Hand-over after the visit to the regional training and technology centres. They run toolrooms that repair steel moulds for local firms, and they buy by open tender. They want a mobile laser welder for mould repair: a wheeled machine with a folding arm, a welding head and a viewing microscope. It goes to moulds too heavy to move. Every figure below will be measured at acceptance.

**Work**
- 150 W mean laser power, with argon from a 6 mm tube.
- Weld points from 500 to 1,200 mm above the floor, at least 800 mm beyond the machine's front, with the head level.
- The beam must also turn up to 80 degrees to either side.
- Without moving the arm: 130 mm lengthwise and crosswise, 90 mm in height.
- The head must take 1 kg of accessories.

**Handling**
- One person sets the arm without lifting it. It stays put without power, also when pushed sideways with 250 N m about the vertical.
- Up to 40 arm settings a working day, for ten years.
- It must not tip on a 5 degree slope, whichever way the arm points.
- It passes an 800 mm door, and folds to 1,450 mm or less so that the person pushing sees over it. 330 kg at most. The push handle takes 400 N.

**Site**
- Single-phase 230 V, 16 A socket. Grinding dust and coolant on the floor.
- EN 60825-1 and EN 60204-1 apply.
- Their own technicians must be able to change the laser source or the cooling unit without taking the arm off.

**For us**
About 150 machines a year, at a middle price. We are a sheet-metal and machining shop that builds equipment. There is no money for moulds or press tools, and our gear hobber cuts straight-faced wheels only.

The designer's answer:

**1. An arm that reaches 800 mm and still folds low**

A telescopic column would give the height, but its cross arm of over a metre would stand far out past the cabinet on the move. I use two links on a swivel. The lower is 578 mm long with its elbow 130 mm forward, and the upper is 950 mm. Both links lie off their joint axes, so they fold flat on each other. Folded, the elbow's caps are the highest point, at about 1,290 mm.

The worst load comes with the lower link 45 degrees forward, the upper level and the stage run fully forward. I estimate 17 kg for stage, head and accessory, 14 kg for the upper link and 24 kg for the lower link with its elbow drive. The shoulder then sees 9.81 × (17 × 1.60 + 14 × 0.95 + 24 × 0.35) = about 480 N m.

Each link has two 12 mm aluminium plates, 96 mm deep. At the lower link's cable window, with the edge threads taken off, 480 N m gives about 17 N/mm². The eight M5 screws that hold the turntable, on a 97 mm circle, take 4 × 480 / (8 × 0.097) = 2.5 kN each, well under their preload.

**2. Holding the arm without springs**

Between the usual pose and full stretch the shoulder's load goes from about 210 to 480 N m. A simple gas spring set for the middle would leave some 135 N m, or 90 N and more at the head. I therefore drive shoulder and elbow, each with a closed-loop stepper, a 32:1 planetary gearbox and a 36:1 worm. That gives 1.45 × 32 × 0.94 × 36 × 0.40 = 630 N m, rated at 600, at 2 degrees a second. The worm's lead angle of 4.8 degrees locks itself, and the motor has a power-off brake.

A straight-faced wheel is the easy one for our hobber, but it meets the worm near a point. The rim is therefore throated for line contact, and its gaps are ball-milled. It is phosphor bronze on a 42CrMo4 hub.

Left to itself, the drive could peak at 780 N m. The bronze teeth would then take an estimated 90 N/mm² in shear, of 92 allowed, and if they broke, the arm would fall. The drivers' current is therefore limited to the rated 600 N m, which gives 90 × 600 / 780 = 69. The motion board writes this limit into the drivers at each start.

**3. Swinging round without tipping**

Outriggers would cure tipping, but they need floor space beside the mould and can be forgotten. Instead, the swivel is locked by a spring-applied tooth brake of 400 N m, against the 250 N m push. Its 240 teeth give steps of 1.5 degrees, about 31 mm at the head, which the stage takes up.

The brake releases only while a switch sees the lower link leaning back 15 degrees or more. A cam and a second switch limit the shoulder within 60 degrees of the left, the side nearest the boom. Both switches are wired past the controller. A crossed roller ring, 80 × 165 × 22 mm, carries the turntable, and a pivoting dog stops it after one whole turn so that the cables survive.

**4. Putting the beam on the seam**

- **Ball joint.** A 44 mm steel ball levels and turns the head. A knob drives a 9 degree wedge onto a bronze cup. At full tilt the head asks about 17 × 9.81 × 0.25 = 42 N m; the joint should hold 63.
- **X and Y.** Two like slides with 10 × 2 mm ball screws, 150 mm of travel and 400 N each. Such a screw runs back when the head is pushed, so each motor has a power-off brake of 0.25 N m, which holds 2π × 0.25 / 0.002 = 785 N at the slide.
- **Z.** An upright slide needs a rail of about 140 mm for 100 mm of travel. A scissor of cranked arms shuts to 42 mm between pivots and opens to 142. Shut is its worst place: about 10 kg × 9.81 × 185 / 42 = 430 N at the screw, of 500.
- **Swing.** The head turns 90 degrees each way in plain bushes. A lever in a half-circle slot clamps it and stops it. A small knob, turned with 1 N m, would hold only about 9 N m. With 100 N on its 40 mm the lever draws its M6 screw with 4 / (0.2 × 0.006) = 3.3 kN, and the flange's two faces hold 2 × 0.15 × 3,300 × 0.036 = 36 N m.

**5. Light through a moving arm**

A lamp-pumped laser turns roughly 3 % of its supply into light: 150 / 0.03 = 5 kW, too much for the socket. A fibre laser fits. Its 7 mm fibre asks for a 150 mm bend radius moving and 100 at rest, while the hoses go round a drum of only 68 mm radius at the elbow. So the fibre has its own way: a printed trough of 155 mm radius out of the spindle, then a free bow past the inside of the elbow between two clamps. Water and argon run in the right sleeve, motor and signal wires in the left. The fibre joins the right sleeve only in the upper link.

**6. A cabinet that keeps weight low and water apart**

The chiller stands at the bottom rear and the laser slides in above it on two angles. A welded bulkhead parts the chiller from the mains parts, and the floor has drains. The frame is 40 × 40 × 5 mm steel tube. A 20 mm plate on top carries the swivel; its roller-ring seat is milled after welding, because welding would pull it out of true.

**7. A fault must not fire or move it**

Stop buttons, key and room interlock open a safety relay that drops laser and motor power. The trigger current runs through flow switch, fibre plug, the viewing shutter's lead and pedal before it reaches the controller's switch. The pendant's hold-to-run contact feeds the drivers' step inputs.

**8. Making 150 a year without moulds**

- **Skins, covers, flat plates:** laser-cut and, where needed, bent. Bends are plain or rolled, so no press tool is needed.
- **Frame:** sawn tube, drilled in jigs, welded, powder coated.
- **Housings and blocks:** 6061-T6 milled from the block. The slide bodies are sawn from an extruded channel, with rail groove and both ends milled in one set-up. Its section is our own and needs a die; if there is no money for that either, the channel must be milled from bar.
- **Shafts, worms, ball and socket:** turned in alloy steel.
- **Nose caps, drums, fibre guide:** PA12 sintered from powder, for shapes that can't be bent from sheet.
- **Pairs reamed together:** wheel hub with bronze rim, stop ring with spindle, so that all dowels bear. They are replaced as pairs.
- **Bought:** laser, chiller, motors, planetary gearboxes, guides, screws, brake, microscope, optics.

**9. Order of assembly, and the way back for service**

1. Weld and coat the frame; fit wheels, swivel and brake.
2. Slide in the chiller from the rear and the laser from the front; fit the electric plate and turntable.
3. Build both gearboxes on the bench and check their torque limit with a lever and scale, then mount shoulder, lower link, elbow, upper link and nose.
4. Lay fibre, hoses and looms; close the covers.
5. Hang stage and head from the ball joint, align the beam, close the panels.

With the fibre guide and the sleeve foot off, the fibre's plug passes down the spindle while the boom stays on.

**10. Check against the brief**

- **150 W:** met only at the fibre, as the laser gives just 150. Collimator, expander, mirror, lens and cover glass each take a little, so at the seam it is missed. A laser with some reserve must be chosen, unless the buyers measure at the fibre; they have yet to be asked. **Argon from 6 mm tube:** met, with push-in fittings of that size.
- **500 to 1,200 mm high, 800 mm out, head level:** met; about 900 mm out or more, with the ball moving at most about 24 of its 30 degrees from the usual pose. At 1,200 mm this needs the lift shut.
- **80 degrees sideways:** met, 90. The gas hose must first be bent aside.
- **130 × 130 × 90 mm:** met, 150 × 150 × 100.
- **1 kg accessory:** met by calculation at shoulder, ball and lift.
- **No lifting, holds without power:** met by calculation for the arm; while the ball is loose, a hand must steady the head against up to about 42 N m. There it is not met: a balancing spring that turns with the stage, and a standing drag in the ball, must keep the head from dropping; both have to be worked out.
- **250 N m sideways:** met for the arm, whose brake holds 400. Pushed at the lens ring with the stage forward, 800 mm out and so 1.10 m from the swivel's axis, the ball sees 250 × 0.37 / 1.10 = 84 N m against 63 and may turn: not met. The ring also hangs up to 0.53 m below the ball, which adds 250 × 0.53 / 1.10 = 120 N m sideways. With the head's weight included, a clamping lever must bring the ball above √(84² + 120² + 42²) = 152 N m, if the bronze cup bears it; then to be tested. Slides and swing hold by calculation: the push of 250 / 1.10 = 227 N meets 785 N at the slides' brakes, and the swing sees 250 × 0.13 / 1.10 = 30 N m of 36.
- **40 settings a day, ten years:** at 30 s each, 833 hours; the wheel is estimated at 1,500. To be tested, and with it fibre, hoses and cables over 40 × 250 × 10 = 100,000 bends.
- **5 degree slope:** estimated at 10 degrees; to be tested on a tilting floor.
- **800 mm door:** met, about 604 mm with the slide's end. **1,450 mm folded:** met, about 1,290.
- **330 kg:** met, 295 with the chiller filled.
- **Handle, 400 N:** met; two M8 screws into the frame's tube, 200 N each.
- **230 V, 16 A:** met, 2,500 W or 11 A.
- **Dust and coolant:** not shown. The vents are open 8 mm holes; filters must be added and the cooling air worked out with them, then to be tested. **Both standards:** to be assessed.
- **Laser and chiller changed with the arm on:** met; they are 440 and 408 mm wide between posts 448 mm apart, and the 30 mm fibre plug passes the spindle's 62 mm bore.
- **Middle price:** not costed. **150 a year:** machining hours still to be reckoned, above all for 300 ball-milled rims.

Weak spots:
- On the way to the folded pose the fibre moves at less than 150 mm radius, down to an estimated 90. The laser's maker must agree, and the first boom must be measured. A cracked fibre can burn inside the arm, so the bow must be laid out anew for 150 mm all the way, which may widen the elbow.
- The backward lean is limited by the controller alone; if that fails, about 6 degrees of slope are left.
- The X, Y and Z drives have no encoders, so a lost step goes unseen. They need encoders, or a routine that checks them against the limit switches.

Open points, not yet in the model that follows:
- **Holding up its release:** head balance, ball clamp, fibre bow, laser power at the seam, air filters.

design.py (build123d, millimetres) builds the pieces and their assembly, and ends with product, the parts list, where each made piece names the folder of its shop programs. Its other words: bodies: what moves as one, the first standing still; joins: how the copies of a body hold; joints: a tree, each at 0 in the pose drawn; stops: copies that meet at the end of a range; loops: pins that close a linkage; couples: gears, screws, belts and cables; followers: pushed along until they touch; rolls: how it runs on the floor; springs: their two ends; cables: drawn only; order: each copy with the way it comes from, and how far; show: about six seconds of the product at work; along: threaded on before the wire is fixed; beside: lies by the product; pushed: stays until it is moved on; yearly: how many are made in a year; spec: the ratings, loads, sizes and flows of such a product; drives: what moves each axis; tools: tool points with their payload; tolerances: datums, sizes and fits that matter, by piece. Part 1 of 6:

FILE: design.py
"""Mobile mould repair laser welder: wheeled cabinet, folding boom, ball joint, XYZ stage and welding head."""

from contextlib import contextmanager
from math import acos, asin, atan, cos, degrees, hypot, pi, radians, sin, sqrt, tan

from build123d import *


# ---------------------------------------------------------------- Cabinet (y = 0 at the door's flat strips)
SKIN, BEND_R = 1.5, 1.5
WIDE, NARROW, REAR = 292, 257, 882  # half widths behind and before the flare; the rear face
FLARE_Y = (190, 226)
SKIRT_Z, SEAM_Z, BAND_Z, DECK_Z = 66, 713, 797, 827
NOSE_Y, DECK_END, BEVEL_END = 72, 845, 864
BOW_HALF, BOW_APEX, BOW_R, SMILE_R = 199, 57, 690, 497
DOOR_Z, DOOR_RETURN, ARCH_Z, ARCH_R = 115, 12.5, 206, 110
SLOT_L, SLOT_W, SLOT_DOWN = 358, 52, 51  # the dark window, down the slope from the deck
LOCKS = [(s * 228, 0, 676) for s in (-1, 1)]
PANEL_L, PANEL_Y = 600, 539
GROOVE_Z, GROOVE_DEPTH, KICK_Z, KICK_X = (605, 637), 6, 118, 272
VENT_D, VENT_PITCH, VENT_COUNT, VENT_Z = 8, 30, (19, 12), 309
LATCH_Y, LATCH_Z, LATCH_W, LATCH_H = 209, 678, 36, 46
TAB_Y, TAB_W = 200, 40
PANEL_FLANGE, PANEL_STOP, HOOK_REACH = 10, 170, 75  # the lip behind a side panel, half its length, and how far the unlocked door tips out
FLAP_X, FLAP_Y = 66, (292, 768)
PULL_AT, PULL_SIZE = (205, 570), (50, 96)
CONSOLE = (80, 244, 378, 766, 803)  # x, y and floor of the tray under the flap
POCKET, POCKET_GLAND = (88, 220, 388, 556, 700), (530, 740)  # in the tray's floor, for the pendant and its lead
WELL = (16, 232, 150, 256, 815)
SCREEN_AT, SCREEN_CUT = (162, 659), (138, 192)  # 7 inch panel cut-out
SWITCH_AT, SWITCH_SCREWS = (130, 758), 24
WHEEL_D, WHEEL_W, WHEEL_X, AXLE_Y, AXLE_D = 200, 48, 221, 58, 20
CASTOR_AT, CASTOR_D, CASTOR_TRAIL, CASTOR_HOLES = (236, 829), 60, 20, 23
TREAD_Y, TREAD_W = (REAR + 4, REAR + 34), 40  # the castors' brake pedals stand out behind the cabinet
HANDLE_X, HANDLE_Z, HANDLE_OUT = 200, 750, 58
# Frame
TUBE, TUBE_WALL, TUBE_R = 40, 5, 5
FLOOR_Z, FLOOR_T, FLOOR_HALF, FLOOR_FRONT = 80, 8, 278, 68
POST_X, POST_Y, POST_TOP = 244, (258, 860.5), 730
FRONT_FACE, REAR_FACE = POST_Y[0] - TUBE / 2, POST_Y[1] + TUBE / 2
BASE_X, BASE_FRONT, BASE_TOP = 190, 18, FLOOR_Z + TUBE
RAIL_TOP, SHELF_Z = POST_TOP + TUBE, 480
SILL_Z = BASE_TOP + TUBE
DOOR_PINS = [(s * 100, BASE_FRONT + TUBE / 2, SILL_Z) for s in (-1, 1)]
RACK_X, RACK_Z = 232.5, (SHELF_Z + 37.7, SHELF_Z + 139.3)  # 19 inch rack, 4U
PLATE_Z, PLATE_T, PLATE_SCREW_Z = (185, 435), 4, (205, 415)
REAR_SCREW_X, REAR_SCREW_Z = 238, (110, 400, 690)
CHILLER_Y, CHILLER_SCREW_Y = (310, 810), (340, 780)
STOP_AT, KEY_AT, RESET_AT, INTERLOCK_AT = [(170 - 60 * k, 672) for k in range(4)]
MAINS_AT, ARGON_AT, PEDAL_AT = (194, 170), (80, 170), (-188, 170)
FLOOR_STUDS = [(150, 222, FLOOR_Z), (245, PANEL_Y, FLOOR_Z), (-245, PANEL_Y, FLOOR_Z), (-60, 830, FLOOR_Z)]  # earth: mains, side panels, rear panel
SILL_STUD, DOOR_STUD, PANEL_STUD, REAR_STUD, STUD_L = (170, BASE_FRONT + TUBE / 2, SILL_Z), (228, SKIN, 300), (WIDE - SKIN, 0, 520), (-60, REAR_FACE, 200), 12
SUPPLY_SCREWS, SUPPLY_LIFT = [(x, y) for x in (-120, 120) for y in (95, 185)], 15
SHELF_ANGLE, SHELF_T, SHELF_Y = 30, 3, (FRONT_FACE + 2, REAR_FACE - 2)  # the laser slides on two angles
WATER_X, WATER_Y, HOSE_CLAMP_Z = -255, (340, 352), SHELF_Z + 14  # the two water hoses rise beside the laser's left rail
HOSE_CLAMP_SCREWS = [(WATER_Y[0] - 13, HOSE_CLAMP_Z), (WATER_Y[1] + 13, HOSE_CLAMP_Z)]
BULKHEAD_Y, BULKHEAD_T, BULKHEAD_HALF, BULKHEAD_TOP, BULKHEAD_BORE = POST_Y[0] + TUBE / 2, 2, POST_X - 5, SHELF_Z - 15, 13
CHILLER_MAINS, FLOW_LEAD, ARGON_RUN = (160, 160), (10, 150), (182, 150)  # x, z
BULKHEAD_HOLES = [MAINS_AT, PEDAL_AT, CHILLER_MAINS, FLOW_LEAD, ARGON_RUN]
DRAIN_D, DRAINS = 11, [(x, y) for x in (-POST_X, -120, 120, POST_X) for y in (305, 455, 605, 755)]
TANK_X, TANK_W, TANK_FACE, FILLER_AT, FILLER_D = -139, 58, REAR_FACE - 2, (845, 335), 44  # the chiller's tank reaches to the rear panel; its filler's y and z
FILLER_WINDOW, GAUGE_Z, COCK_Z, COCK_D = (305, 425), (195, 280), 155, 18
REAR_VENTS = [(35, 310, 3, 10), (0, 560, 4, 8)]  # x, z, columns and rows, for the chiller's and the laser's air
DECK_POSTS, DECK_POST_D = [(-230, 370), (-70, 160), (50, 365), (170, 300)], 16  # they hold the deck at its height over the boom plate
# On the electric plate (x, z)
BOOM_DRIVERS, STAGE_DRIVERS = [(-200, 371), (-160, 371)], [(x, 371) for x in (-122, -94, -66)]
BOARD_AT, BOARD_SIZE, BOARD_HOLES = (30, 371), (130, 100), [(x, y) for x in (-60, 60) for y in (-45, 45)]
BOARD_PLUGS = {"supply": (44, -40), "valve": (56, -4), "swivel": (56, 12), "warning": (56, 28), "laser": (-2, 40), "chiller": (-20, -40), "bus": (-42, -40), "screen": (20, 40), "pendant": (40, 40), "pedal": (10, -40), "stage": (-34, 40)}
BOARD_PLUGS |= {f"driver {k + 1}": (-55, 28 - 15 * k) for k in range(5)}
VALVE_AT, SUPPLY_AT, DIN_AT, EARTH_AT = (165, 375), (-105, 248), (122, 248), (120, 310)

# ---------------------------------------------------------------- Boom
BOOM_X, SHOULDER_Y, SHOULDER_Z = -153, 240, 980
LEAN, DROOP, HEAD_PITCH = 17, 7.4, 2
LOWER_L, ELBOW_OFFSET, UPPER_L = 578, 130, 950
LOWER_MID, UPPER_MID = -52, 30  # the links' middles, off their axes, so that they fold flat
FORK_X, FORK_T, LINK_HALF, LINK_X = 46, 12, 48, 100
COVER_T, COVER_FLAT, COVER_SLOPE, COVER_R, STRIP_T = 1.5, 27, 52, 44.5, 2
ROW_X = FORK_X + FORK_T / 2
FRONT_ROW, BACK_ROW = [64 + 54 * k for k in range(8)], [118 + 54 * k for k in range(10)]
TOP_ROW = [67 + 106 * k for k in range(9)]
UNDER_ROW = [96, *TOP_ROW[1:]]
CAP_D, CAP_T, CAP_CIRCLE, SCALLOP_R = 165, 4, 22, 84.5
HORN_END, NOSE_START, SIGHT_AT, SIGHT_D, BUTTON_L = LOWER_L + 55, 892, 815, 30, 22
LOOM_EXITS = [(12, 764, 36), (-22, 790, 28), (0, 847, 20)]  # x, distance from the elbow, hole
LOWER_SPACERS, UPPER_SPACERS, SPACER_D = [170], [200, 560], 30
DRUM_D, DRUM_OFFSET, DRUM_TURN = 136, 8, 150  # the elbow's drums stand off centre, toward the inside of the bend
HOME_SWITCH, HOME_ANGLE, HOME_X, HOME_FLAT, HOME_SPACER = (-88, 8), 38, 31, 1.5, 1  # on the shoulder housing's side; on the elbow housing's rim
REACH_R, REACH_ANGLE = 88, 12  # the reach switch sees the lower side plate while the link leans back by 15 degrees or more
# Swivel
BOOM_PLATE_T, RING_BORE, RING_SPLIT, RING_D, RING_T = 20, 80, 124, 165, 22  # crossed roller ring RU124
PLATE_TOP, PLATE_FRONT, RING_SEAT, TOP_CROSS_Y = RAIL_TOP + BOOM_PLATE_T, 140, RING_D + 0.04, 365
RING_Z, BRAKE_SEAT = PLATE_TOP - 2, RING_SPLIT + 4
RING_OUTER, RING_INNER, RING_HOLES, RING_PHASE = 148, 97, 10, 1.5
TABLE_Z, TABLE_T, TABLE_HALF, TABLE_FRONT = DECK_Z + 8, 15, 87, -160
TABLE_DOWEL_CIRCLE, DOWEL_D, DOWEL_L = 104, 6, 16
CHANNEL_W, CHANNEL_DEPTH, CHANNEL_ANGLE, CHANNEL_L = 26, 11.5, 105, 215  # the leads' way to the hood
FIBRE_WAY_W, FIBRE_NOTCH, FIBRE_ANGLE = 32, 19, -30  # the way of fibre and hoses, which passes the fibre's plug
HANGER_X, HANGER_Z, COIL_R, COIL_TURNS = -85, 682, 150, 5
CLAMP_L, CLAMP_W, CLAMP_T, CLAMP_SCREW, CLAMPS_AT = 46, 16, 2, 18, (70, 125)
SPINDLE_END, SPINDLE_BORE, STOP_Z = 710, 62, 695
BRAKE_D, BRAKE_FACE, BRAKE_FLANGE, BRAKE_SCREWS = 128, 722, 8, 108
BRAKE_RECESS, BRAKE_RECESS_HALF, BRAKE_SHIM = 2, BRAKE_D / 2 + 2, 1
BRAKE_TOP = RAIL_TOP + BRAKE_RECESS - BRAKE_SHIM
CAM_T, CAM_R, SECTOR_HALF = 8, 68, 60  # the cam is cut back while the boom points within so many degrees of the left
SECTOR_Z, SECTOR_GAP, SECTOR_L, SECTOR_HOLDER_T, SECTOR_SLOT = STOP_Z - CAM_T / 2, 2, 50, 3, 3
STOP_T, STOP_CIRCLE, STOP_FINGER, STOP_REACH, STOP_DOWEL_L = 12, 71, 16, 68, 35  # the stop bears 250 N m, a hand's push at full reach
STOP_DOWEL_FIT, STOP_DOWEL_PLAY = 0.02, 0.3  # in the stop ring; in the brake's armature and the sector cam
DOG_Y, DOG_Z, DOG_L, DOG_HEAD, DOG_GATE, DOG_PIVOT, DOG_SHOULDER, DOG_PLAY = 120, STOP_Z + 1, 60, 14, 35, 12, 16, 0.2
DOG_SWING = round(degrees(asin((STOP_FINGER + DOG_HEAD + 0.1) / 2 / DOG_L)), 1)
FOOT_T, FOOT_HALF, FOOT_SCREWS = 15, 64, [(x, y) for x in (-52, 52) for y in (-90, 90)]
HOOD = (-102, 43, 105, 317, 951.5)  # x, y and top of the shoulder motor's hood
HOOD_POSTS = [(-94, 128), (-94, 304), (-60, 128), (-36, 304)]
HOOD_GLAND, HOOD_SCREWS, HOOD_SCREW_Z = (-79, 877), [(-1, 118), (1, 181), (1, 237)], TABLE_Z + 10  # side and y
FOOT_GLAND, FOOT_WAY, FOOT_NECK = Vector(98, -57, TABLE_Z + 21), Vector(8, -10, 16).normalized(), 22  # the right sleeve's collar leans with the hoses
# Worm gearbox, the same at shoulder and elbow (wheel on x, worm along y, motor toward +y)
MODULE, TEETH, WORM_PD, BACKLASH = 3, 36, 36, 0.2
HELIX = round(degrees(asin(MODULE / WORM_PD)), 2)
WHEEL_PD = MODULE * TEETH / cos(radians(HELIX))
WORM_LEAD, WORM_Z = round(pi * WHEEL_PD / TEETH, 2), -round((WHEEL_PD + WORM_PD) / 2, 1)
WORM_ROOT, WORM_TIP, WORM_CLEAR = WORM_PD / 2 - 1.25 * MODULE, WORM_PD / 2 + MODULE, WORM_PD / 2 + 1.25 * MODULE
WHEEL_FACE, WHEEL_RIM, WHEEL_HUB, WORM_THREAD, SUPPORT_T = 32, 118, 22, 26, 2
RIM_BORE, RIM_FLANGE_D, RIM_FLANGE_T, RIM_CIRCLE, RIM_DOWEL_D, RIM_DOWEL_L, SHRINK_BORE = 64, 96, 5, 82, 8, 20, 39.96
BOX_HALF, BOX_BASE, BOX_BORE, SHOULDER_R, ELBOW_R = 36, 115, 128, 98, 78
COVER_CIRCLE, WORM_CAP_CIRCLE, WORM_SEAT, WORM_SHIM, MOTOR_FACE, GEAR_SCREWS = 139, 61, 54, 0.5, 105, 30
BASE_SCREWS = [(x, y) for x in (-27, 27) for y in (-70, 70)]
BLOCK_SCREWS, BLOCK_SIDE_SCREWS, BLOCK_DOWELS = [(-24, -28), (24, -28)], (-16, -46, -76), (-31, -92)
SHAFT_D, SHAFT_HALF, HUB_CIRCLE, HUB_PILOT = 40, 95.5, 82, 60
KEY_W, KEY_H, KEY_L, KEY_SEAT, KEYWAY_TO, KEY_AT_X = 12, 8, 40, 15, 23.3, (-70, 0, 70)  # DIN 6885
PLANETARY, PLANETARY_L = 32, 75
NEMA23, NEMA17 = 47.14, 31  # hole squares
# The fibre's own way through the boom
FIBRE_D, FIBRE_R, FIBRE_REST_R = 7, 150, 100  # its least bend radius where it moves, and at rest
TROUGH_R, TROUGH_W, TROUGH_BORE, TROUGH_MOUTH = FIBRE_R + 5, 13, FIBRE_D + 1, FIBRE_D - 0.6
TROUGH_ACROSS, TROUGH_START, TROUGH_TURNS = -4, (-6, 730), (47, -33)  # an S along the fibre's way
TROUGH_FLANGE_T, TROUGH_FLANGE_Y, TROUGH_SCREWS = 6, (-66, 8), [(48, -58), (54, 0)]
FUNNEL_X, FUNNEL_R, FUNNEL_WEB_T, FUNNEL_WEB_W, FUNNEL_EYE = (75, 94), FIBRE_R + 20, 2.5, 20, 66
FUNNEL_FRONT, FUNNEL_BACK = [(FUNNEL_R, -27)], [(FUNNEL_R, 25), (FIBRE_REST_R + 5, 51)]  # radius and angle of each arc
GRIP_L, GRIP_Y, GRIP_H, GRIP_SCREWS, GRIP_SQUEEZE = 22, (-7, 21), 12, [(15, -6), (15, 6)], 0.2
GRIP_X, LOWER_GRIP, UPPER_GRIP = FORK_X + FORK_T + GRIP_H, (-33, 245, 13), (-510, 36, -104)  # y, z and the fibre's lean, on each link's side plate
DRUM_SLOT_X, DRUM_SLOT_END = (74.5, 84), -22
COVER_SLOT_L, COVER_SLOT_ANGLES = 55, (14, 34)  # round the lower cover's rolled shoulder
# Ball joint (z down the socket from the centre of the nose)
SOCKET_TILT, PAD_Z, SOCKET_Z, BALL_Z, KNOB_Z = 20, -40, (-46, -122), -110, -72
SOCKET_D, BALL_D, NECK_D, MOUTH_D = 60, 44, 16, 41
SOCKET_BORE, SEAT_CONE, CUP_CONE, CUP_Z, KNOB_M = 48.2, 12, 14, -82, 6
WEDGE_ANGLE, WEDGE_D, WEDGE_SEAT = 9, 40, 6
WEDGE_TOP, WEDGE_WASHER, SPRING_D, SPRING_AT, SPRING_L = -61, 1.5, 8, (0, 0, -70), 23.7
SPRING_WIRE, SPRING_COILS, SPRING_FREE = 1.4, 10, 30  # 86 N as fitted
NOSE_SCREWS = [(-20, -26), (-20, 26), (22, 0)]

# ---------------------------------------------------------------- Stage and head (from the ball's centre)
STUD_END, STUD_CIRCLE, X_BASE, Y_BASE, Y_SHIFT, TRAVEL = -56, 22, -71, -207, 48, 150
SLIDE_HALF, SLIDE_W, SLIDE_H, SLIDE_FLOOR, SLIDE_ROOM, SLIDE_WALL_Y = 139, 60, 46, 7, 42, 25.5
SCREW_Z, END_H, CARRIAGE_TOP, CARRIAGE_HALF, BALL_LEAD = 32, 53, 62, 43, 2
IDLE_T, DRIVE_T, BRACKET_L, BRACKET_PILOT = 10, 14, 44, 2
IDLE_LIP = (8, 40, 12)  # length, width and thickness
RAIL_W, RAIL_SEAT, END_DOWELS, END_DOWEL_L = 24, 1, [(-16, 4), (16, 4)], 10
RAIL_HOLES, END_SCREWS = (-120, -40, 40, 120), [(y, z) for y in (-SLIDE_WALL_Y, SLIDE_WALL_Y) for z in (7, 38)]
ADAPTER_X, YOKE_SCREW_Y, SADDLE_SCREWS, SENSOR_AT, BLOCK_L = 35, (-72, -58), (37, 23), (117, 37), 46
SENSOR_H, LIFT_SPACER = 8, 3  # the crosshead passes 1 mm over its switches
ARM_L, ARM_T, ARM_SHUT, LIFT_H, LIFT_TRAVEL, LIFT_LEAD = 190, 6, 42, 74, 100, 2
PIVOT_Y, PIVOT_Z, INNER_X, OUTER_X = -87, -199, 40, 47
PIVOT_BORE, PIVOT_FLANGE, PIVOT_SHIM, PIVOT_GRIP = 8, 1, 0.3, 8  # flanged bush, arm and shim leave 0.7 for a wave washer
SPAN = sqrt(ARM_L**2 - LIFT_H**2)
LOW_PIVOT_Z, CROSS_Y = PIVOT_Z - LIFT_H, PIVOT_Y + SPAN
LIFT_RAIL_Y, LIFT_RAIL_HOLES, LIFT_SCREW_Z, LIFT_MOTOR_Y, LIFT_END_Y = 68, (-44, -14, 46), -271, -5, 124
BED_Z, BED_T, BED_HALF = -295, 8, 44
BEAM_Z, FRONT_BLOCK_Y, REAR_BLOCK_Y, BODY_BOTTOM = -325, (-136, -38), (5, 125), -372
BED_SCREWS = [(x, y) for x in (-34, 34) for y in (-104, -70, 16, 110)]
FACE_Y, FACE_SCREWS, DIAL_Z = -148, [(x, z) for x in (-33, 33) for z in (-312, -346)], -222
FRONT_SIDE_SCREWS = [(-112, -310), (-52, -310), (-94, -355), (-62, -355)]
REAR_SIDE_SCREWS = [(y, z) for y in (36, 60) for z in (-313, -342)]
SWING_D, SWING_SEAT, SWING_SLOT_R, SWING_FLANGE_D, BEAM_BORE = 35, 42, 36, 88, 26
HEAD_Y, HEAD_Z, HEAD_HALF, LENS_Y = (-283, -208), (-350, -257), 33, -250
HEAD_SCREWS = [(x, z) for x in (-27, 27) for z in (-268, -339)]
ADJUSTERS, PULL_SCREWS = [(-10, -290), (-10, -320), (12, -290)], [(-6, -305), (1, -294)]  # x, z; the first adjuster is the pivot
ADJUSTER_L, ADJUSTER_PITCH, ADJUSTER_BUSH_D, ADJUSTER_FLANGE = 15, 0.35, 6, (9, 3)
TIP_R, TIP_CONE_D, TIP_GROOVE, PULL_SEAT = 2, 3.66, (8, 3, 1.5), (6.5, 4)  # ball points, their seats and the springs'
PULL_WIRE, PULL_D, PULL_COILS, PULL_FREE, PULL_L = 0.7, 5.6, 4, 10.5, 7.5  # 16 N each as fitted
BARREL_D, BARREL_END, RING_END, LENS_D, CUSHION_ROOM = 48, -446, -458, 38, 1.7
RETAINER_D, RETAINER_PITCH, RETAINER_T, RETAINER_THREAD, RING_SCREW_Z, RING_GROOVE = 40, 0.75, 3, 6, BARREL_END + 8.5, 46.4
RETAINER_CORE, RING_GROOVE_Z = RETAINER_D - 0.8, (RING_SCREW_Z - 1.5, RING_SCREW_Z + 2)
LENS_SEAT = BARREL_END + CUSHION_ROOM + RETAINER_T + 6
SCOPE_SEAT, FILTER_SEAT, INDEX_Y = 8, 15, -216
HOSE_AT, SCOPE_TILT, EYE_X = (-36, -364), 45, 32

PITCH = {2: 0.4, 2.5: 0.45, 3: 0.5, 4: 0.7, 5: 0.8, 6: 1, 8: 1.25, 10: 1.5}
CLEAR = {2: 2.4, 3: 3.4, 4: 4.5, 5: 5.5, 6: 6.6, 8: 9, 10: 11}
HEAD_D = {2: 3.8, 3: 5.5, 4: 7, 5: 8.5, 6: 10, 8: 13, 10: 16}
COUNTERBORE = {3: 6, 4: 8, 5: 10, 6: 11, 8: 15, 10: 18}
PX, PY, PZ, NX, NY, NZ = (1, 0, 0), (0, 1, 0), (0, 0, 1), (-1, 0, 0), (0, -1, 0), (0, 0, -1)
CUT = Mode.SUBTRACT


# ================================================================ Features
def outline(points):
    """A face through corners (u, v), rounded where a third number gives a radius."""
    corners, stops, edges = [Vector(p[0], p[1]) for p in points], [], []
    for k, p in enumerate(points):
        here = corners[k]
        if len(p) < 3 or not p[2]:
            stops.append((here, here))
            continue
        back, on = (corners[k - 1] - here).normalized(), (corners[(k + 1) % len(points)] - here).normalized()
        half = acos(back.dot(on)) / 2
        stops.append((here + back * (p[2] / tan(half)), here + on * (p[2] / tan(half))))
        edges.append(Edge.make_three_point_arc(stops[-1][0], here + (back + on).normalized() * (p[2] / sin(half) - p[2]), stops[-1][1]))
    edges += [Edge.make_line(a[1], b[0]) for a, b in zip(stops, stops[1:] + stops[:1]) if (a[1] - b[0]).length > 1e-6]
    return Face(Wire.combine(edges)[0])


def oblong(u0, u1, v0, v1, r=0):
    return outline([(u0, v0, r), (u1, v0, r), (u1, v1, r), (u0, v1, r)])


def bent(points, t=SKIN):
    """The section of bent sheet whose metal lies left of a line; a third number is a bend's inside radius."""
    corners, near, far = [Vector(p[0], p[1]) for p in points], [], []
    ways = [(b - a).normalized() for a, b in zip(corners, corners[1:])]
    for p, here, a, b in zip(points, corners, ways[:1] + ways, ways + ways[-1:]):
        other = here + Vector(-a.Y - b.Y, a.X + b.X) * (t / (1 + a.dot(b)))
        r, turn = p[2] if len(p) > 2 else max(BEND_R, t), a.cross(b).Z
        radii = (0, 0) if abs(turn) < 1e-9 else (r + t, r) if turn > 0 else (r, r + t)
        near.append((here.X, here.Y, radii[0]))
        far.append((other.X, other.Y, radii[1]))
    return outline(near + far[::-1])


def arc_corners(start, lean, arcs, beside=0):
    """The corners of a line of arcs (radius, angle), or of its parallel; lean, angles and beside count to the right of upright."""
    way = Vector(0, 1).rotate(Axis.Z, -lean)
    here = Vector(start) + way.rotate(Axis.Z, -90) * beside
    corners = [(here.X, here.Y)]
    for radius, angle in arcs:
        r = radius - beside if angle > 0 else radius + beside
        reach = r * tan(radians(abs(angle)) / 2)
        corner, way = here + way * reach, way.rotate(Axis.Z, -angle)
        here = corner + way * reach
        corners.append((corner.X, corner.Y, r))
    return [*corners, (here.X, here.Y)]


def arc_band(start, lean, arcs, left, right):
    return outline(arc_corners(start, lean, arcs, left) + arc_corners(start, lean, arcs, right)[::-1])


def prism(face, axis, start, end, mode=Mode.ADD):
    """Extrudes a face along x (drawn in y, z), y (drawn in x, z) or z (drawn in x, y)."""
    plane, way = {"x": (Plane.YZ.offset(start), PX), "y": (Plane.XZ.offset(-start), PY), "z": (Plane.XY.offset(start), PZ)}[axis]
    extrude(plane * face, amount=end - start, dir=way, mode=mode)


def block(x0, x1, y0, y1, z0, z1, mode=Mode.ADD):
    with Locations(((x0 + x1) / 2, (y0 + y1) / 2, (z0 + z1) / 2)):
        Box(abs(x1 - x0), abs(y1 - y0), abs(z1 - z0), mode=mode)


def turned(profile, at=Plane.XY, mode=Mode.ADD):
    """Revolves a half section (radius, z) about the z of a plane."""
    revolve(at.location * (Plane.XZ * outline(profile)), Axis(at.origin, at.z_dir), mode=mode)


def rod(points, way, d, length, mode=Mode.ADD):
    with Locations(*[Plane(p, z_dir=way) for p in points]):
        Cylinder(d / 2, length, align=(Align.CENTER, Align.CENTER, Align.MIN), mode=mode)


def drill(points, way, d, depth):
    rod(points, way, d, depth, CUT)


def tap(points, way, m, depth):
    """A blind thread, with its core hole drilled on beyond it."""
    drill(points, way, m, depth)
    drill(points, way, round(m - PITCH[m] + 0.001, 1), round(depth + 2.5 * PITCH[m] + 0.49))


def counterbore(points, way, m, depth, through):
    drill(points, way, CLEAR[m], through)
    drill(points, way, COUNTERBORE[m], depth)


def countersink(points, way, m, through):
    drill(points, way, CLEAR[m], through)
    with Locations(*[Plane(p, z_dir=way) for p in points]):
        Cone(1.12 * m, CLEAR[m] / 2, 1.12 * m - CLEAR[m] / 2, align=(Align.CENTER, Align.CENTER, Align.MIN), mode=CUT)


def circle(d, count, start=0):
    return [(d / 2 * cos(radians(start + 360 * k / count)), d / 2 * sin(radians(start + 360 * k / count))) for k in range(count)]


def square(across, u=0, v=0):
    return [(u + a * across / 2, v + b * across / 2) for a in (-1, 1) for b in (-1, 1)]


def on_x(x, points):
    return [(x, y, z) for y, z in points]


def on_y(y, points):
    return [(x, y, z) for x, z in points]


def on_z(z, points):
    return [(x, y, z) for x, y in points]


def disc(d, u=0, v=0):
    return Face(Wire.make_circle(d / 2, Plane((u, v, 0))))


def slot(u0, u1, v, w):
    return oblong(u0 - w / 2, u1 + w / 2, v - w / 2, v + w / 2, w / 2)


def sleeve(bore, d, z0, z1, edge=0):
    """The half section of a plain ring, with its outer edges broken."""
    rim = [(d / 2 - edge, z0), (d / 2, z0 + edge), (d / 2, z1 - edge), (d / 2 - edge, z1)] if edge else [(d / 2, z0), (d / 2, z1)]
    return [(bore / 2, z0), *rim, (bore / 2, z1)]


def mirrored(piece):
    with BuildPart() as part:
        add(piece)
        mirror(about=Plane.YZ, mode=Mode.REPLACE)
    return part.part


# ================================================================ Frame
def tube(length):
    """Square tube along z from 0."""
    prism(oblong(-TUBE / 2, TUBE / 2, -TUBE / 2, TUBE / 2, TUBE_R), "z", 0, length)
    prism(oblong(*[s * (TUBE / 2 - TUBE_WALL) for s in (-1, 1, -1, 1)]), "z", 0, length, CUT)


def make_floor():
    with BuildPart() as part:
        side = [(BASE_X - 24, FLOOR_FRONT, 6), (BASE_X - 24, 40, 4), (BASE_X + 24, 40, 4), (BASE_X + 24, 175, 6), (NARROW - SKIN - 1, 175), (NARROW - SKIN - 1, FRONT_FACE), (FLOOR_HALF, FRONT_FACE), (FLOOR_HALF, PANEL_Y + PANEL_L / 2), (POST_X + 23, PANEL_Y + PANEL_L / 2), (POST_X + 23, REAR_FACE)]
        prism(outline(side + [(-p[0], *p[1:]) for p in side[::-1]]), "z", FLOOR_Z - FLOOR_T, FLOOR_Z)
        for s in (-1, 1):
            for y in (PANEL_Y - TAB_Y, PANEL_Y + TAB_Y):  # slots for the side panels' tabs
                block(s * (KICK_X - 4.5), s * (KICK_X + 1.5), y - TAB_W / 2 - 1, y + TAB_W / 2 + 1, 0, FLOOR_Z, CUT)
            drill(on_z(FLOOR_Z, square(2 * CASTOR_HOLES, s * CASTOR_AT[0], CASTOR_AT[1])), NZ, 6, FLOOR_T)
        drill(on_z(FLOOR_Z, SUPPLY_SCREWS), NZ, CLEAR[4], FLOOR_T)
        drill(on_z(FLOOR_Z, DRAINS), NZ, DRAIN_D, FLOOR_T)  # a spill in the chiller's bay runs out
    return part.part


def make_base_rail():
    with BuildPart() as part:
        tube(REAR_FACE - BASE_FRONT)
        drill([(-TUBE / 2, 0, AXLE_Y - BASE_FRONT)], PX, 25, TUBE)
        drill([(0, -TUBE / 2, y - BASE_FRONT) for y in CHILLER_SCREW_Y], PY, 5, TUBE_WALL)
    return part.part


def make_front_rail():
    with BuildPart() as part:
        tube(2 * BASE_X)
        drill([(-TUBE / 2, 0, x + BASE_X) for x, _, _ in DOOR_PINS], PX, 6, TUBE_WALL)
    return part.part


def post(holes):
    with BuildPart() as part:
        tube(POST_TOP - FLOOR_Z)
        drill(holes, PY, 5, TUBE_WALL)
    return part.part


def make_front_post_right():
    return post([(RACK_X - POST_X, -TUBE / 2, z - FLOOR_Z) for z in RACK_Z + PLATE_SCREW_Z])


def make_front_post_left():
    return mirrored(make_front_post_right())


def make_rear_post_left():
    return post([(REAR_SCREW_X - POST_X, -TUBE / 2, z - FLOOR_Z) for z in REAR_SCREW_Z])


def make_rear_post_right():
    return mirrored(make_rear_post_left())


def make_top_rail():
    with BuildPart() as part:
        tube(REAR_FACE - FRONT_FACE)
    return part.part


def make_cross_rail():
    with BuildPart() as part:
        tube(2 * POST_X - TUBE)
    return part.part


def make_handle_rail():
    with BuildPart() as part:
        tube(2 * POST_X - TUBE)
        drill([(0, TUBE / 2, POST_X - TUBE / 2 + s * HANDLE_X) for s in (-1, 1)], NY, 8, TUBE_WALL)
    return part.part


def make_laser_rail():
    """It carries the laser over its whole way in, and guides its side."""
    with BuildPart() as part:
        prism(outline([(0, 0), (SHELF_ANGLE, 0), (SHELF_ANGLE, SHELF_T), (SHELF_T, SHELF_T), (SHELF_T, SHELF_ANGLE), (0, SHELF_ANGLE)]), "z", 0, SHELF_Y[1] - SHELF_Y[0])
        drill([(0, z - SHELF_Z + SHELF_T, SHELF_Y[1] - y) for y, z in HOSE_CLAMP_SCREWS], PX, 3, SHELF_T)
    return part.part


def make_hose_clamp():
    """The water hoses are pressed into it, so that the swivel's twist and pull stay off the chiller's fittings."""
    with BuildPart() as part:
        foot, (first, second), low, high = TUBE / 2 - POST_X, WATER_Y, HOSE_CLAMP_Z - 8, HOSE_CLAMP_Z + 8
        prism(oblong(foot - 5, foot, first - 19, second + 19, 1), "z", low, high)
        prism(oblong(WATER_X - 5, foot, first - 6, second + 6, 2), "z", low, high)
        for y in WATER_Y:
            drill([(WATER_X, y, low)], PZ, 6, high - low)
            block(WATER_X - 5, WATER_X, y - 2.5, y + 2.5, low, high, CUT)
        drill(on_x(foot, HOSE_CLAMP_SCREWS), NX, CLEAR[3], 5)
    return part.part


def make_bulkhead():
    """Welded tight to floor, base rails and posts, it parts the chiller's bay from the mains parts behind the locked door."""
    with BuildPart() as part:
        prism(oblong(-BULKHEAD_HALF, BULKHEAD_HALF, FLOOR_Z, BULKHEAD_TOP), "y", BULKHEAD_Y, BULKHEAD_Y + BULKHEAD_T)
        for s in (-1, 1):
            prism(oblong(s * BASE_X - TUBE / 2 - 0.3, s * BASE_X + TUBE / 2 + 0.3, 0, BASE_TOP + 0.3, TUBE_R), "y", BULKHEAD_Y, BULKHEAD_Y + BULKHEAD_T, CUT)
        drill(on_y(BULKHEAD_Y, BULKHEAD_HOLES), PY, BULKHEAD_BORE + 4, BULKHEAD_T)
    return part.part


def make_deck_post():
    return ring(0, DECK_POST_D, DECK_Z - SKIN - PLATE_TOP)


HANGER_SCREWS, SECTOR_SCREWS = ([(x + s * 11, RAIL_TOP + BOOM_PLATE_T / 2) for s in (-1, 1)] for x in (HANGER_X, BOOM_X))
FIXTURE_HOLES = [(x, TOP_CROSS_Y - 35) for x in (-200, 0, 200)] + [(BOOM_X - 60, PLATE_FRONT + 14)]


def make_boom_plate():
    """The brake's seat is milled under it before welding. Afterwards the frame is set level to that seat, and the roller ring's recess and the brake's bore are milled in one set-up."""
    with BuildPart() as part:
        edge = POST_X + 8
        prism(outline([(-edge + 4, PLATE_FRONT, 10), (BOOM_X + 100, PLATE_FRONT, 10), (BOOM_X + 100, FRONT_FACE, 30), (edge, FRONT_FACE), (edge, TOP_CROSS_Y + TUBE / 2), (-edge + 4, TOP_CROSS_Y + TUBE / 2)]), "z", RAIL_TOP, PLATE_TOP)
        drill([(BOOM_X, SHOULDER_Y, PLATE_TOP)], NZ, RING_SEAT, PLATE_TOP - RING_Z)
        drill([(BOOM_X, SHOULDER_Y, PLATE_TOP)], NZ, BRAKE_SEAT, BOOM_PLATE_T)
        tap([(BOOM_X + x, SHOULDER_Y + y, RING_Z) for x, y in circle(RING_OUTER, RING_HOLES)], NZ, 5, 11)
        prism(Pos(BOOM_X, SHOULDER_Y) * oblong(*[s * BRAKE_RECESS_HALF for s in (-1, 1, -1, 1)], 9), "z", RAIL_TOP, RAIL_TOP + BRAKE_RECESS, CUT)
        drill(on_z(RAIL_TOP, square(BRAKE_SCREWS, BOOM_X, SHOULDER_Y)), PZ, 8, BOOM_PLATE_T)
        tap(on_y(PLATE_FRONT, HANGER_SCREWS + SECTOR_SCREWS), PY, 5, 11)
        drill(on_z(PLATE_TOP, FIXTURE_HOLES), NZ, CLEAR[6], BOOM_PLATE_T)
    return part.part


def make_fibre_hanger():
    with BuildPart() as part:
        prism(bent([(10, HANGER_Z + 20), (10, HANGER_Z), (PLATE_FRONT, HANGER_Z), (PLATE_FRONT, PLATE_TOP)], 2), "x", HANGER_X - 20, HANGER_X + 20)
        drill(on_y(PLATE_FRONT, HANGER_SCREWS), NY, CLEAR[5], 2)
    return part.part


def make_sector_holder():
    """It hangs on the plate that carries the swivel; the switch is set for height in its slot, and for its gap by its two nuts."""
    with BuildPart() as part:
        face = PLATE_FRONT - SECTOR_HOLDER_T
        prism(oblong(BOOM_X - 19, BOOM_X + 19, SECTOR_Z - 13, PLATE_TOP, 4), "y", face, PLATE_FRONT)
        drill(on_y(face, SECTOR_SCREWS), PY, CLEAR[5], SECTOR_HOLDER_T)
        prism(Pos(BOOM_X, SECTOR_Z) * Rot(0, 0, 90) * slot(-SECTOR_SLOT, SECTOR_SLOT, 0, 8.4), "y", face, PLATE_FRONT, CUT)
    return part.part


def make_dog_seat():
    """The dog swings between its two walls."""
    with BuildPart() as part:
        block(-28, 28, DOG_Y - 28, DOG_Y + 20, DOG_Z, POST_TOP)
        block(-DOG_GATE / 2, DOG_GATE / 2, DOG_Y - 28, DOG_Y + 20, DOG_Z, DOG_Z + STOP_T + DOG_PLAY, CUT)
        drill([(0, DOG_Y, DOG_Z)], PZ, 10, POST_TOP - DOG_Z)
        drill([(0, DOG_Y, DOG_Z)], PZ, DOG_PIVOT, DOG_SHOULDER - DOG_PLAY)
    return part.part


def make_stub_axle():
    with BuildPart() as part:
        seat, end = WHEEL_X - BASE_X + TUBE / 2, WHEEL_X - BASE_X + TUBE / 2 + WHEEL_W - 4.6
        turned([(0, 0), (11.5, 0), (12.4, 0.9), (12.4, seat), (AXLE_D / 2 - 0.03, seat), (AXLE_D / 2 - 0.03, end - 1), (AXLE_D / 2 - 1.03, end), (0, end)])
        tap([(0, 0, end)], NZ, 8, 17)
    return part.part


# ================================================================ Cabinet skins
BOW = [(-BOW_HALF, 0), (0, -BOW_APEX, BOW_R), (BOW_HALF, 0)]
SLOPE = Plane((0, NOSE_Y, DECK_Z), x_dir=PX, z_dir=(0, -1, 1))


def cheek():
    prism(bent([(NARROW - 15, DOOR_RETURN + SKIN), (NARROW, DOOR_RETURN + SKIN), (NARROW, FLARE_Y[0]), (WIDE, FLARE_Y[1]), (WIDE, FRONT_FACE)]), "z", SKIRT_Z, SEAM_Z)
    prism(outline([(NARROW - 30, 0), (NARROW + 9, 0), (NARROW + 9, FLARE_Y[0]), (NARROW - 9, FLARE_Y[0] + 17.5)]), "z", SEAM_Z - SKIN, SEAM_Z, CUT)  # bend reliefs
    under, corner, edge = DECK_Z - SKIN, NOSE_Y + SKIN * tan(pi / 8), FLARE_Y[0] - 3
    prism(outline([(20, 700), (edge, 700), (edge, SEAM_Z), (FLARE_Y[0], SEAM_Z), (FLARE_Y[0], under), (corner, under, 12), (SKIN, under - corner + SKIN), (SKIN, SEAM_Z), (20, SEAM_Z)]), "x", NARROW - SKIN, NARROW)
    prism(outline([(0, 0), (AXLE_Y + ARCH_R, 0), (AXLE_Y + ARCH_R, ARCH_Z, ARCH_R), (0, ARCH_Z)]), "x", NARROW - 20, NARROW, CUT)


def make_right_cheek():
    with BuildPart() as part:
        cheek()
        drill(on_x(NARROW, [SWITCH_AT]), NX, 12, SKIN)
        drill(on_x(NARROW, square(2 * SWITCH_SCREWS, *SWITCH_AT)), NX, CLEAR[4], SKIN)
    return part.part


def make_left_cheek():
    with BuildPart() as part:
        cheek()
        mirror(about=Plane.YZ, mode=Mode.REPLACE)
    return part.part


def make_cheek_web():
    with BuildPart() as part:
        block(POST_X + 4, WIDE - SKIN, -SKIN / 2, SKIN / 2, FLOOR_Z, SEAM_Z)
    return part.part


def make_right_band():
    with BuildPart() as part:
        start, stop = FLARE_Y[1] + 5, WIDE - PANEL_FLANGE - 0.3
        prism(bent([(WIDE - PANEL_FLANGE, SEAM_Z), (WIDE, SEAM_Z), (WIDE, BAND_Z), (NARROW - SKIN, BAND_Z)]), "y", start, REAR_FACE)
        block(stop, stop + 3.5, PANEL_Y - PANEL_STOP - 2, PANEL_Y + PANEL_STOP + 2, SEAM_Z, SEAM_Z + SKIN, CUT)  # bend reliefs
        prism(bent([(stop, SEAM_Z - 9), (stop, SEAM_Z), (stop + 5, SEAM_Z)]), "y", PANEL_Y - PANEL_STOP, PANEL_Y + PANEL_STOP)  # the side panel shuts against this lip
        prism(bent([(NARROW + 1.2, FLARE_Y[0] + 0.6), (WIDE, FLARE_Y[1]), (WIDE, start - 1.5)]), "z", SEAM_Z, BAND_Z - 2)
        block(WIDE - SKIN, WIDE, start - 2, start, SEAM_Z + 4, BAND_Z - 4)
        prism(outline([(NARROW - SKIN, FLARE_Y[0]), (NARROW + 0.5, FLARE_Y[0]), (WIDE - 4, FLARE_Y[1] - 4), (WIDE - 4, start), (NARROW - SKIN, start)]), "z", BAND_Z - SKIN, BAND_Z)
    return part.part


def make_left_band():
    return mirrored(make_right_band())


def make_rear_band():
    with BuildPart() as part:
        block(-WIDE, WIDE, REAR_FACE, REAR, SEAM_Z, BAND_Z)
        drill([(s * HANDLE_X, REAR, HANDLE_Z) for s in (-1, 1)], NY, CLEAR[8], SKIN)
    return part.part


def make_rear_corner():
    with BuildPart() as part:
        front, half = PANEL_Y + PANEL_L / 2 + 1, (SEAM_Z - SKIRT_Z) / 2
        prism(bent([(POST_X + 24, front), (WIDE, front), (WIDE, REAR), (POST_X + 4, REAR)]), "z", -half, half)
    return part.part

def make_deck():
    with BuildPart() as part:
        reach, inner, flange = 105, NARROW - 3.5, FLARE_Y[0] + 1.5
        prism(bent([(REAR_FACE, BAND_Z), (BEVEL_END, BAND_Z), (DECK_END, DECK_Z), (NOSE_Y, DECK_Z, 12), (NOSE_Y - reach, DECK_Z - reach)]), "x", -NARROW, NARROW)
        for s in (-1, 1):
            block(s * inner, s * WIDE, FLARE_Y[0], REAR, 0, DECK_Z, CUT)
        sides = bent([(NARROW, BAND_Z), (NARROW, DECK_Z), (-NARROW, DECK_Z), (-NARROW, BAND_Z)])
        prism(sides, "y", flange, DECK_END - 3)
        for x in (-NARROW, NARROW - SKIN):
            prism(outline([(DECK_END - 3, BAND_Z), (BEVEL_END - 1, BAND_Z), (DECK_END + 1.5, DECK_Z - 4), (DECK_END - 3, DECK_Z - 4)]), "x", x, x + SKIN)
        edge = -NOSE_Y * sqrt(2)
        smile = outline([(-WIDE, edge), (-BOW_HALF, edge), (0, edge - BOW_APEX * sqrt(2), SMILE_R), (BOW_HALF, edge), (WIDE, edge), (WIDE, 2 * edge), (-WIDE, 2 * edge)])
        extrude(SLOPE * smile, amount=5, both=True, mode=CUT)
        extrude(SLOPE * slot((SLOT_W - SLOT_L) / 2, (SLOT_L - SLOT_W) / 2, -SLOT_DOWN, SLOT_W), amount=5, both=True, mode=CUT)
        drill([(BOOM_X, SHOULDER_Y, DECK_Z)], NZ, RING_D + 3, SKIN)
        for x0, x1, y0, y1, _ in (CONSOLE, WELL):
            prism(oblong(x0 + SKIN, x1 - SKIN, y0 + SKIN, y1 - SKIN, 4), "z", DECK_Z - 5, DECK_Z, CUT)
    return part.part


def make_brow():
    with BuildPart() as part:
        top = DECK_Z - NOSE_Y - 1.7
        prism(bent([(-NARROW, 0), *BOW, (NARROW, 0)]), "z", SEAM_Z, top)
        prism(outline([(-BOW_HALF + 2, top), (0, top - BOW_APEX, BOW_R), (BOW_HALF - 2, top), (0, top + 20)]), "y", -BOW_APEX, 5, CUT)
    return part.part


def tray(x0, x1, y0, y1, floor, top=DECK_Z - SKIN):
    gap = 3.5
    prism(bent([(x0, top), (x0, floor), (x1, floor), (x1, top)]), "y", y0 + gap, y1 - gap)
    prism(bent([(y0, top), (y0, floor), (y1, floor), (y1, top)]), "x", x0 + gap, x1 - gap)


def make_console_tray():
    with BuildPart() as part:
        tray(*CONSOLE)
        (x, y), (w, h) = SCREEN_AT, SCREEN_CUT
        block(x - w / 2, x + w / 2, y - h / 2, y + h / 2, CONSOLE[4], DECK_Z, CUT)
        x0, x1, y0, y1, _ = POCKET
        prism(oblong(x0 + SKIN, x1 - SKIN, y0 + SKIN, y1 - SKIN, 4), "z", CONSOLE[4], DECK_Z, CUT)
    return part.part


def make_pendant_pocket():
    with BuildPart() as part:
        tray(*POCKET, CONSOLE[4])
        drill(on_x(POCKET[0], [POCKET_GLAND]), PX, 20.4, SKIN)
    return part.part


def make_deck_well():
    """Its corners are closed and welded tight, as the electrics lie under it."""
    with BuildPart() as part:
        x0, x1, y0, y1, floor = WELL
        tray(*WELL)
        for x in (x0, x1 - SKIN):
            block(x, x + SKIN, y0 + 1.8, y1 - 1.8, floor + 4.5, DECK_Z - SKIN)
        for y in (y0, y1 - SKIN):
            block(x0 + 1.8, x1 - 1.8, y, y + SKIN, floor + 4.5, DECK_Z - SKIN)
    return part.part


def make_wheel_house():
    with BuildPart() as part:
        prism(bent([(NARROW - SKIN, ARCH_Z + 6), (BASE_X + 12, ARCH_Z + 6), (BASE_X + 12, BASE_TOP)]), "y", -80, 80)
    return part.part


def make_toe_plate():
    with BuildPart() as part:
        prism(bent([(FLOOR_FRONT + 5, FLOOR_Z), (FLOOR_FRONT + 5, BASE_TOP), (BASE_FRONT + TUBE - 12, BASE_TOP)]), "x", TUBE / 2 - BASE_X + 0.5, BASE_X - TUBE / 2 - 0.5)
    return part.part


def make_door():
    with BuildPart() as part:
        prism(bent([(-NARROW, DOOR_RETURN), (-NARROW, 0), *BOW, (NARROW, 0), (NARROW, DOOR_RETURN)]), "z", DOOR_Z, SEAM_Z - 0.5)
        lean = BOW_APEX / BOW_HALF
        for s in (-1, 1):  # clear of the wheels
            prism(outline([(s * (BOW_HALF - 4 + 10 * lean), -11), (s * WIDE, -11), (s * WIDE, 19), (s * (BOW_HALF - 4 - 20 * lean), 19)]), "z", DOOR_Z, ARCH_Z, CUT)
        drill(LOCKS, PY, 19.4, SKIN)
    return part.part


def make_door_sill():
    with BuildPart() as part:
        prism(outline([(-BOW_HALF, SKIN + 0.2), (0, SKIN + 0.2 - BOW_APEX, BOW_R), (BOW_HALF, SKIN + 0.2), (0, 200)]), "z", SILL_Z, SILL_Z + 3)
        block(-150, 150, -BOW_APEX, BASE_FRONT + TUBE - 6, 0, SEAM_Z, Mode.INTERSECT)
        for x, y, z in DOOR_PINS:
            prism(oblong(x - 5.5, x + 5.5, y - 5.5, y + 8, 5.5), "z", z, z + 3, CUT)
    return part.part


DOOR_INSIDE = (BOW_R + SKIN) * hypot(BOW_HALF, BOW_APEX) / BOW_HALF - BOW_R - BOW_APEX


def make_door_hook():
    """It catches behind the brow when the unlocked door has tipped out by 8 degrees, with the sill still on its pins."""
    with BuildPart() as part:
        prism(outline([(0, -53), (10, -53, 3), (25, -27, 10), (HOOK_REACH + 12, -27, 6), (HOOK_REACH + 12, 10, 4), (HOOK_REACH, 10, 2), (HOOK_REACH, -13, 3), (0, -13)]), "x", -1.5, 1.5)
    return part.part


def make_side_panel():
    with BuildPart() as part:
        (low, high), root = GROOVE_Z, WIDE - GROOVE_DEPTH
        prism(bent([(KICK_X, FLOOR_Z - 10), (KICK_X, FLOOR_Z + 10), (WIDE, KICK_Z), (WIDE, low), (root, low + GROOVE_DEPTH), (root, high - GROOVE_DEPTH), (WIDE, high), (WIDE, SEAM_Z - 2), (WIDE - PANEL_FLANGE, SEAM_Z - 2)]), "y", -PANEL_L / 2, PANEL_L / 2)
        for y0, y1 in ((-PANEL_L, -TAB_Y - TAB_W / 2), (-TAB_Y + TAB_W / 2, TAB_Y - TAB_W / 2), (TAB_Y + TAB_W / 2, PANEL_L)):
            block(0, WIDE, y0, y1, 0, FLOOR_Z, CUT)
        for y in (-LATCH_Y, LATCH_Y):
            block(WIDE - SKIN, WIDE, y - LATCH_W / 2, y + LATCH_W / 2, LATCH_Z - LATCH_H / 2, LATCH_Z + LATCH_H / 2, CUT)
        with Locations(Plane((WIDE, 0, VENT_Z), x_dir=PY, z_dir=PX)), GridLocations(VENT_PITCH, VENT_PITCH, *VENT_COUNT):
            Hole(VENT_D / 2, 2 * SKIN)
    return part.part


def make_rear_panel():
    with BuildPart() as part:
        prism(oblong(-POST_X - 3, POST_X + 3, FLOOR_Z - FLOOR_T, SEAM_Z - 2, 2), "y", REAR_FACE, REAR)
        drill([(s * REAR_SCREW_X, REAR, z) for s in (-1, 1) for z in REAR_SCREW_Z], NY, CLEAR[5], SKIN)
        for at, d in ((STOP_AT, 22.4), (KEY_AT, 22.4), (RESET_AT, 22.4), (INTERLOCK_AT, 22.4), (MAINS_AT, 20.4), (ARGON_AT, 12.4), (PEDAL_AT, 20.4)):
            drill(on_y(REAR, [at]), NY, d, SKIN)
        for x, z, columns, rows in REAR_VENTS:
            with BuildSketch(Plane((x, REAR, z), x_dir=PX, z_dir=NY)), GridLocations(90, 18, columns, rows):
                SlotOverall(76, 8)
            extrude(amount=SKIN, mode=CUT)
        # The chiller is filled, read and drained with the panel on
        prism(oblong(TANK_X - TANK_W / 2 - 4, TANK_X + TANK_W / 2 + 4, *FILLER_WINDOW, 12), "y", REAR_FACE, REAR, CUT)
        prism(oblong(TANK_X - 7, TANK_X + 7, *GAUGE_Z, 7), "y", REAR_FACE, REAR, CUT)
        drill([(TANK_X, REAR, COCK_Z)], NY, COCK_D + 4, SKIN)
    return part.part


def make_flap():
    with BuildPart() as part:
        prism(bent([(NARROW + SKIN + 0.5, BAND_Z + 5), (NARROW + SKIN + 0.5, DECK_Z + SKIN), (FLAP_X, DECK_Z + SKIN)]), "y", *FLAP_Y)
        (x, y), (w, h) = PULL_AT, PULL_SIZE
        block(x - w / 2, x + w / 2, y - h / 2, y + h / 2, DECK_Z, DECK_Z + SKIN, CUT)
    return part.part


def make_window():
    """Smoked acrylic: dark until the emission lamp behind it is lit."""
    with BuildPart() as part:
        prism(slot((SLOT_W - SLOT_L) / 2, (SLOT_L - SLOT_W) / 2, 0, SLOT_W + 20), "z", 0, 3)
    return part.part


def make_electric_plate():
    with BuildPart() as part:
        face = FRONT_FACE - PLATE_T
        prism(oblong(-240, 240, *PLATE_Z, 4), "y", face, FRONT_FACE)
        drill([(s * RACK_X, face, z) for s in (-1, 1) for z in PLATE_SCREW_Z], PY, CLEAR[5], PLATE_T)
        drill(on_y(face, ELECTRIC_SCREWS + [EARTH_AT]), PY, 4, PLATE_T)
        drill([(BOARD_AT[0] + x, face, BOARD_AT[1] + z) for x, z in BOARD_HOLES], PY, 4.2, PLATE_T)
    return part.part


ELECTRIC_SCREWS = (
    [(x, z + s * 55) for x, z in BOOM_DRIVERS for s in (-1, 1)] + [(x, z + s * 40) for x, z in STAGE_DRIVERS for s in (-1, 1)]
    + [(SUPPLY_AT[0] + s * 106, SUPPLY_AT[1] + t * 35) for s in (-1, 1) for t in (-1, 1)]
    + [(DIN_AT[0] + s * 90, DIN_AT[1]) for s in (-1, 1)] + [(VALVE_AT[0] + s * 22, VALVE_AT[1]) for s in (-1, 1)]
)


# ================================================================ Bought: cabinet fittings
def make_tyre():
    with BuildPart() as part:
        turned([(WHEEL_D / 2 - 20, 0), (WHEEL_D / 2, 0, 16), (WHEEL_D / 2, WHEEL_W, 16), (WHEEL_D / 2 - 20, WHEEL_W)])
    return part.part


def make_wheel_centre():
    with BuildPart() as part:
        rim, hub = WHEEL_D / 2 - 20, WHEEL_W - 5
        turned([(AXLE_D / 2, 0.2), (24, 0.2), (24, 20), (rim - 5, 20), (rim - 5, 1), (rim, 1), (rim, WHEEL_W - 1), (rim - 5, WHEEL_W - 1), (rim - 5, 28), (24, 28), (24, hub), (AXLE_D / 2, hub)])
        with Locations((0, 0, WHEEL_W / 2 - 0.5)), PolarLocations((rim + 20) / 2, 5, 18):
            Box(rim - 25, 5, hub - 6)
    return part.part


def make_axle_washer():
    with BuildPart() as part:
        turned(sleeve(8.4, 24, 0, 2))
    return part.part


def make_castor_plate():
    """Its pedal locks wheel and swivel through the king pin, and stays behind the cabinet whichever way the wheel trails."""
    with BuildPart() as part:
        near, far = (y - CASTOR_AT[1] for y in TREAD_Y)
        prism(oblong(-30, 30, -30, 30, 6), "z", -3, 0)
        turned([(0, -3), (6, -3), (6, -9.2), (10, -9.2), (10, -11), (0, -11)])
        block(-9, 9, 26, near + 6, -6, -3)
        prism(oblong(-TREAD_W / 2, TREAD_W / 2, near, far, 6), "z", -6, -1)
        drill(on_z(0, square(2 * CASTOR_HOLES)), NZ, CLEAR[6], 3)
    return part.part


def make_castor_fork():
    with BuildPart() as part:
        axle = CASTOR_D / 2 - FLOOR_Z + FLOOR_T
        turned(sleeve(12.1, 50, -9.1, -3.1))
        for x in (-22, 18):
            prism(outline([(-14, -9), (14, -9), (CASTOR_TRAIL + 14, axle - 9, 6), (CASTOR_TRAIL - 9, axle - 9, 6)]), "x", x, x + 4)
        rod([(-24, CASTOR_TRAIL, axle)], PX, 10, 48)
    return part.part


def make_castor_wheel():
    with BuildPart() as part:
        turned([(5.05, -17.8), (12, -17.8), (12, -17), (CASTOR_D / 2, -17, 3), (CASTOR_D / 2, 17, 3), (12, 17), (12, 17.8), (5.05, 17.8)])
    return part.part


def make_tube_plug():
    with BuildPart() as part:
        prism(oblong(-TUBE / 2, TUBE / 2, -TUBE / 2, TUBE / 2, TUBE_R), "z", -3, 0)
        prism(oblong(*[s * (TUBE / 2 - TUBE_WALL) for s in (-1, 1, -1, 1)]), "z", 0, 12)
    return part.part


def make_handle():
    with BuildPart() as part:
        turned([(0, -HANDLE_X - 20), (12, -HANDLE_X - 20, 6), (12, HANDLE_X + 20, 6), (0, HANDLE_X + 20)], Plane((0, 0, HANDLE_OUT), z_dir=PX))
        feet = on_z(0, [(-HANDLE_X, 0), (HANDLE_X, 0)])
        rod(feet, PZ, 22, HANDLE_OUT)
        drill(feet, PZ, CLEAR[8], HANDLE_OUT)
        drill([(x, y, 10) for x, y, _ in feet], PZ, 14, HANDLE_OUT + 2)
    return part.part


def make_latch():
    """Flush slide latch; the panel's face is z = 0, the bolt points to +y."""
    with BuildPart() as part:
        block(-LATCH_W / 2, LATCH_W / 2, -LATCH_H / 2, LATCH_H / 2, -14, 1.5)
        block(-21, 21, -26, 26, -SKIN - 2, -SKIN)
        block(-15, 15, -20, -6, -8, 2, CUT)
        prism(outline([(15, -10.02), (SEAM_Z - LATCH_Z + 5, -10.02), (SEAM_Z - LATCH_Z + 1, -14), (15, -14)]), "x", -8, 8)
    return part.part


def make_latch_bezel():
    with BuildPart() as part:
        prism(oblong(-22, 22, -27, 27, 4), "z", 0, 2)
        block(0.02 - LATCH_W / 2, LATCH_W / 2 - 0.02, 0.02 - LATCH_H / 2, LATCH_H / 2 - 0.02, 0, 2, CUT)
    return part.part


def make_flush_pull():
    with BuildPart() as part:
        w, h = PULL_SIZE[0] / 2, PULL_SIZE[1] / 2
        prism(oblong(-w - 4, w + 4, -h - 4, h + 4, 4), "z", 0, 1.2)
        block(-w, w, -h, h, -12, 0)
        prism(oblong(-w + 3, w - 3, -h + 3, h - 3, 4), "z", -10, 2, CUT)
    return part.part


def make_lock():
    """Cam lock with its key and the spare that hangs from it; the door's face is z = 0."""
    with BuildPart() as part:
        turned([(0, -14.5), (9.5, -14.5), (9.5, 0), (11.5, 0), (11.5, 2), (9, 4), (0, 4)])
        drill([(0, 0, -14.5)], PZ, 4, 9)
        block(-1, 1, -4, 4, 4, 10)
        prism(disc(22, 0, 19), "x", -1, 1)
        with Locations((0, -10, 25)):
            Torus(11, 0.8)
        prism(outline([(-9, -19, 5), (-9, -38, 5), (-3.5, -40), (-2, -66), (2, -66), (3.5, -40), (9, -38, 5), (9, -19, 5)]), "z", 24, 26)
    return part.part


def make_lock_cam():
    with BuildPart() as part:
        prism(slot(0, 16, 0, 16), "z", -3, -1)
        rod([(0, 0, -1)], PZ, 12, 1)
        drill([(0, 0, 0)], NZ, CLEAR[4], 3)
    return part.part


def nut(d, across, height):
    with BuildPart() as part:
        with BuildSketch():
            RegularPolygon(across / 2, 6, major_radius=False)
            Circle(d / 2, mode=CUT)
        extrude(amount=height)
    return part.part


def panel_nut(d):
    return nut(d, d + 4, 4)


def make_stop_button():  # 22 mm panel hole
    with BuildPart() as part:
        turned([(0, -42), (10, -42), (10, -12), (11, -12), (11, 0), (15, 0), (15, 8), (10, 8), (10, 16), (20, 16), (20, 28, 8), (0, 28)])
    return part.part


def make_key_switch():  # 22 mm panel hole
    with BuildPart() as part:
        turned([(0, -42), (10, -42), (10, -12), (11, -12), (11, 0), (15, 0), (14, 10), (0, 10)])
        prism(disc(22, 0, 19), "x", -1, 1)
    return part.part
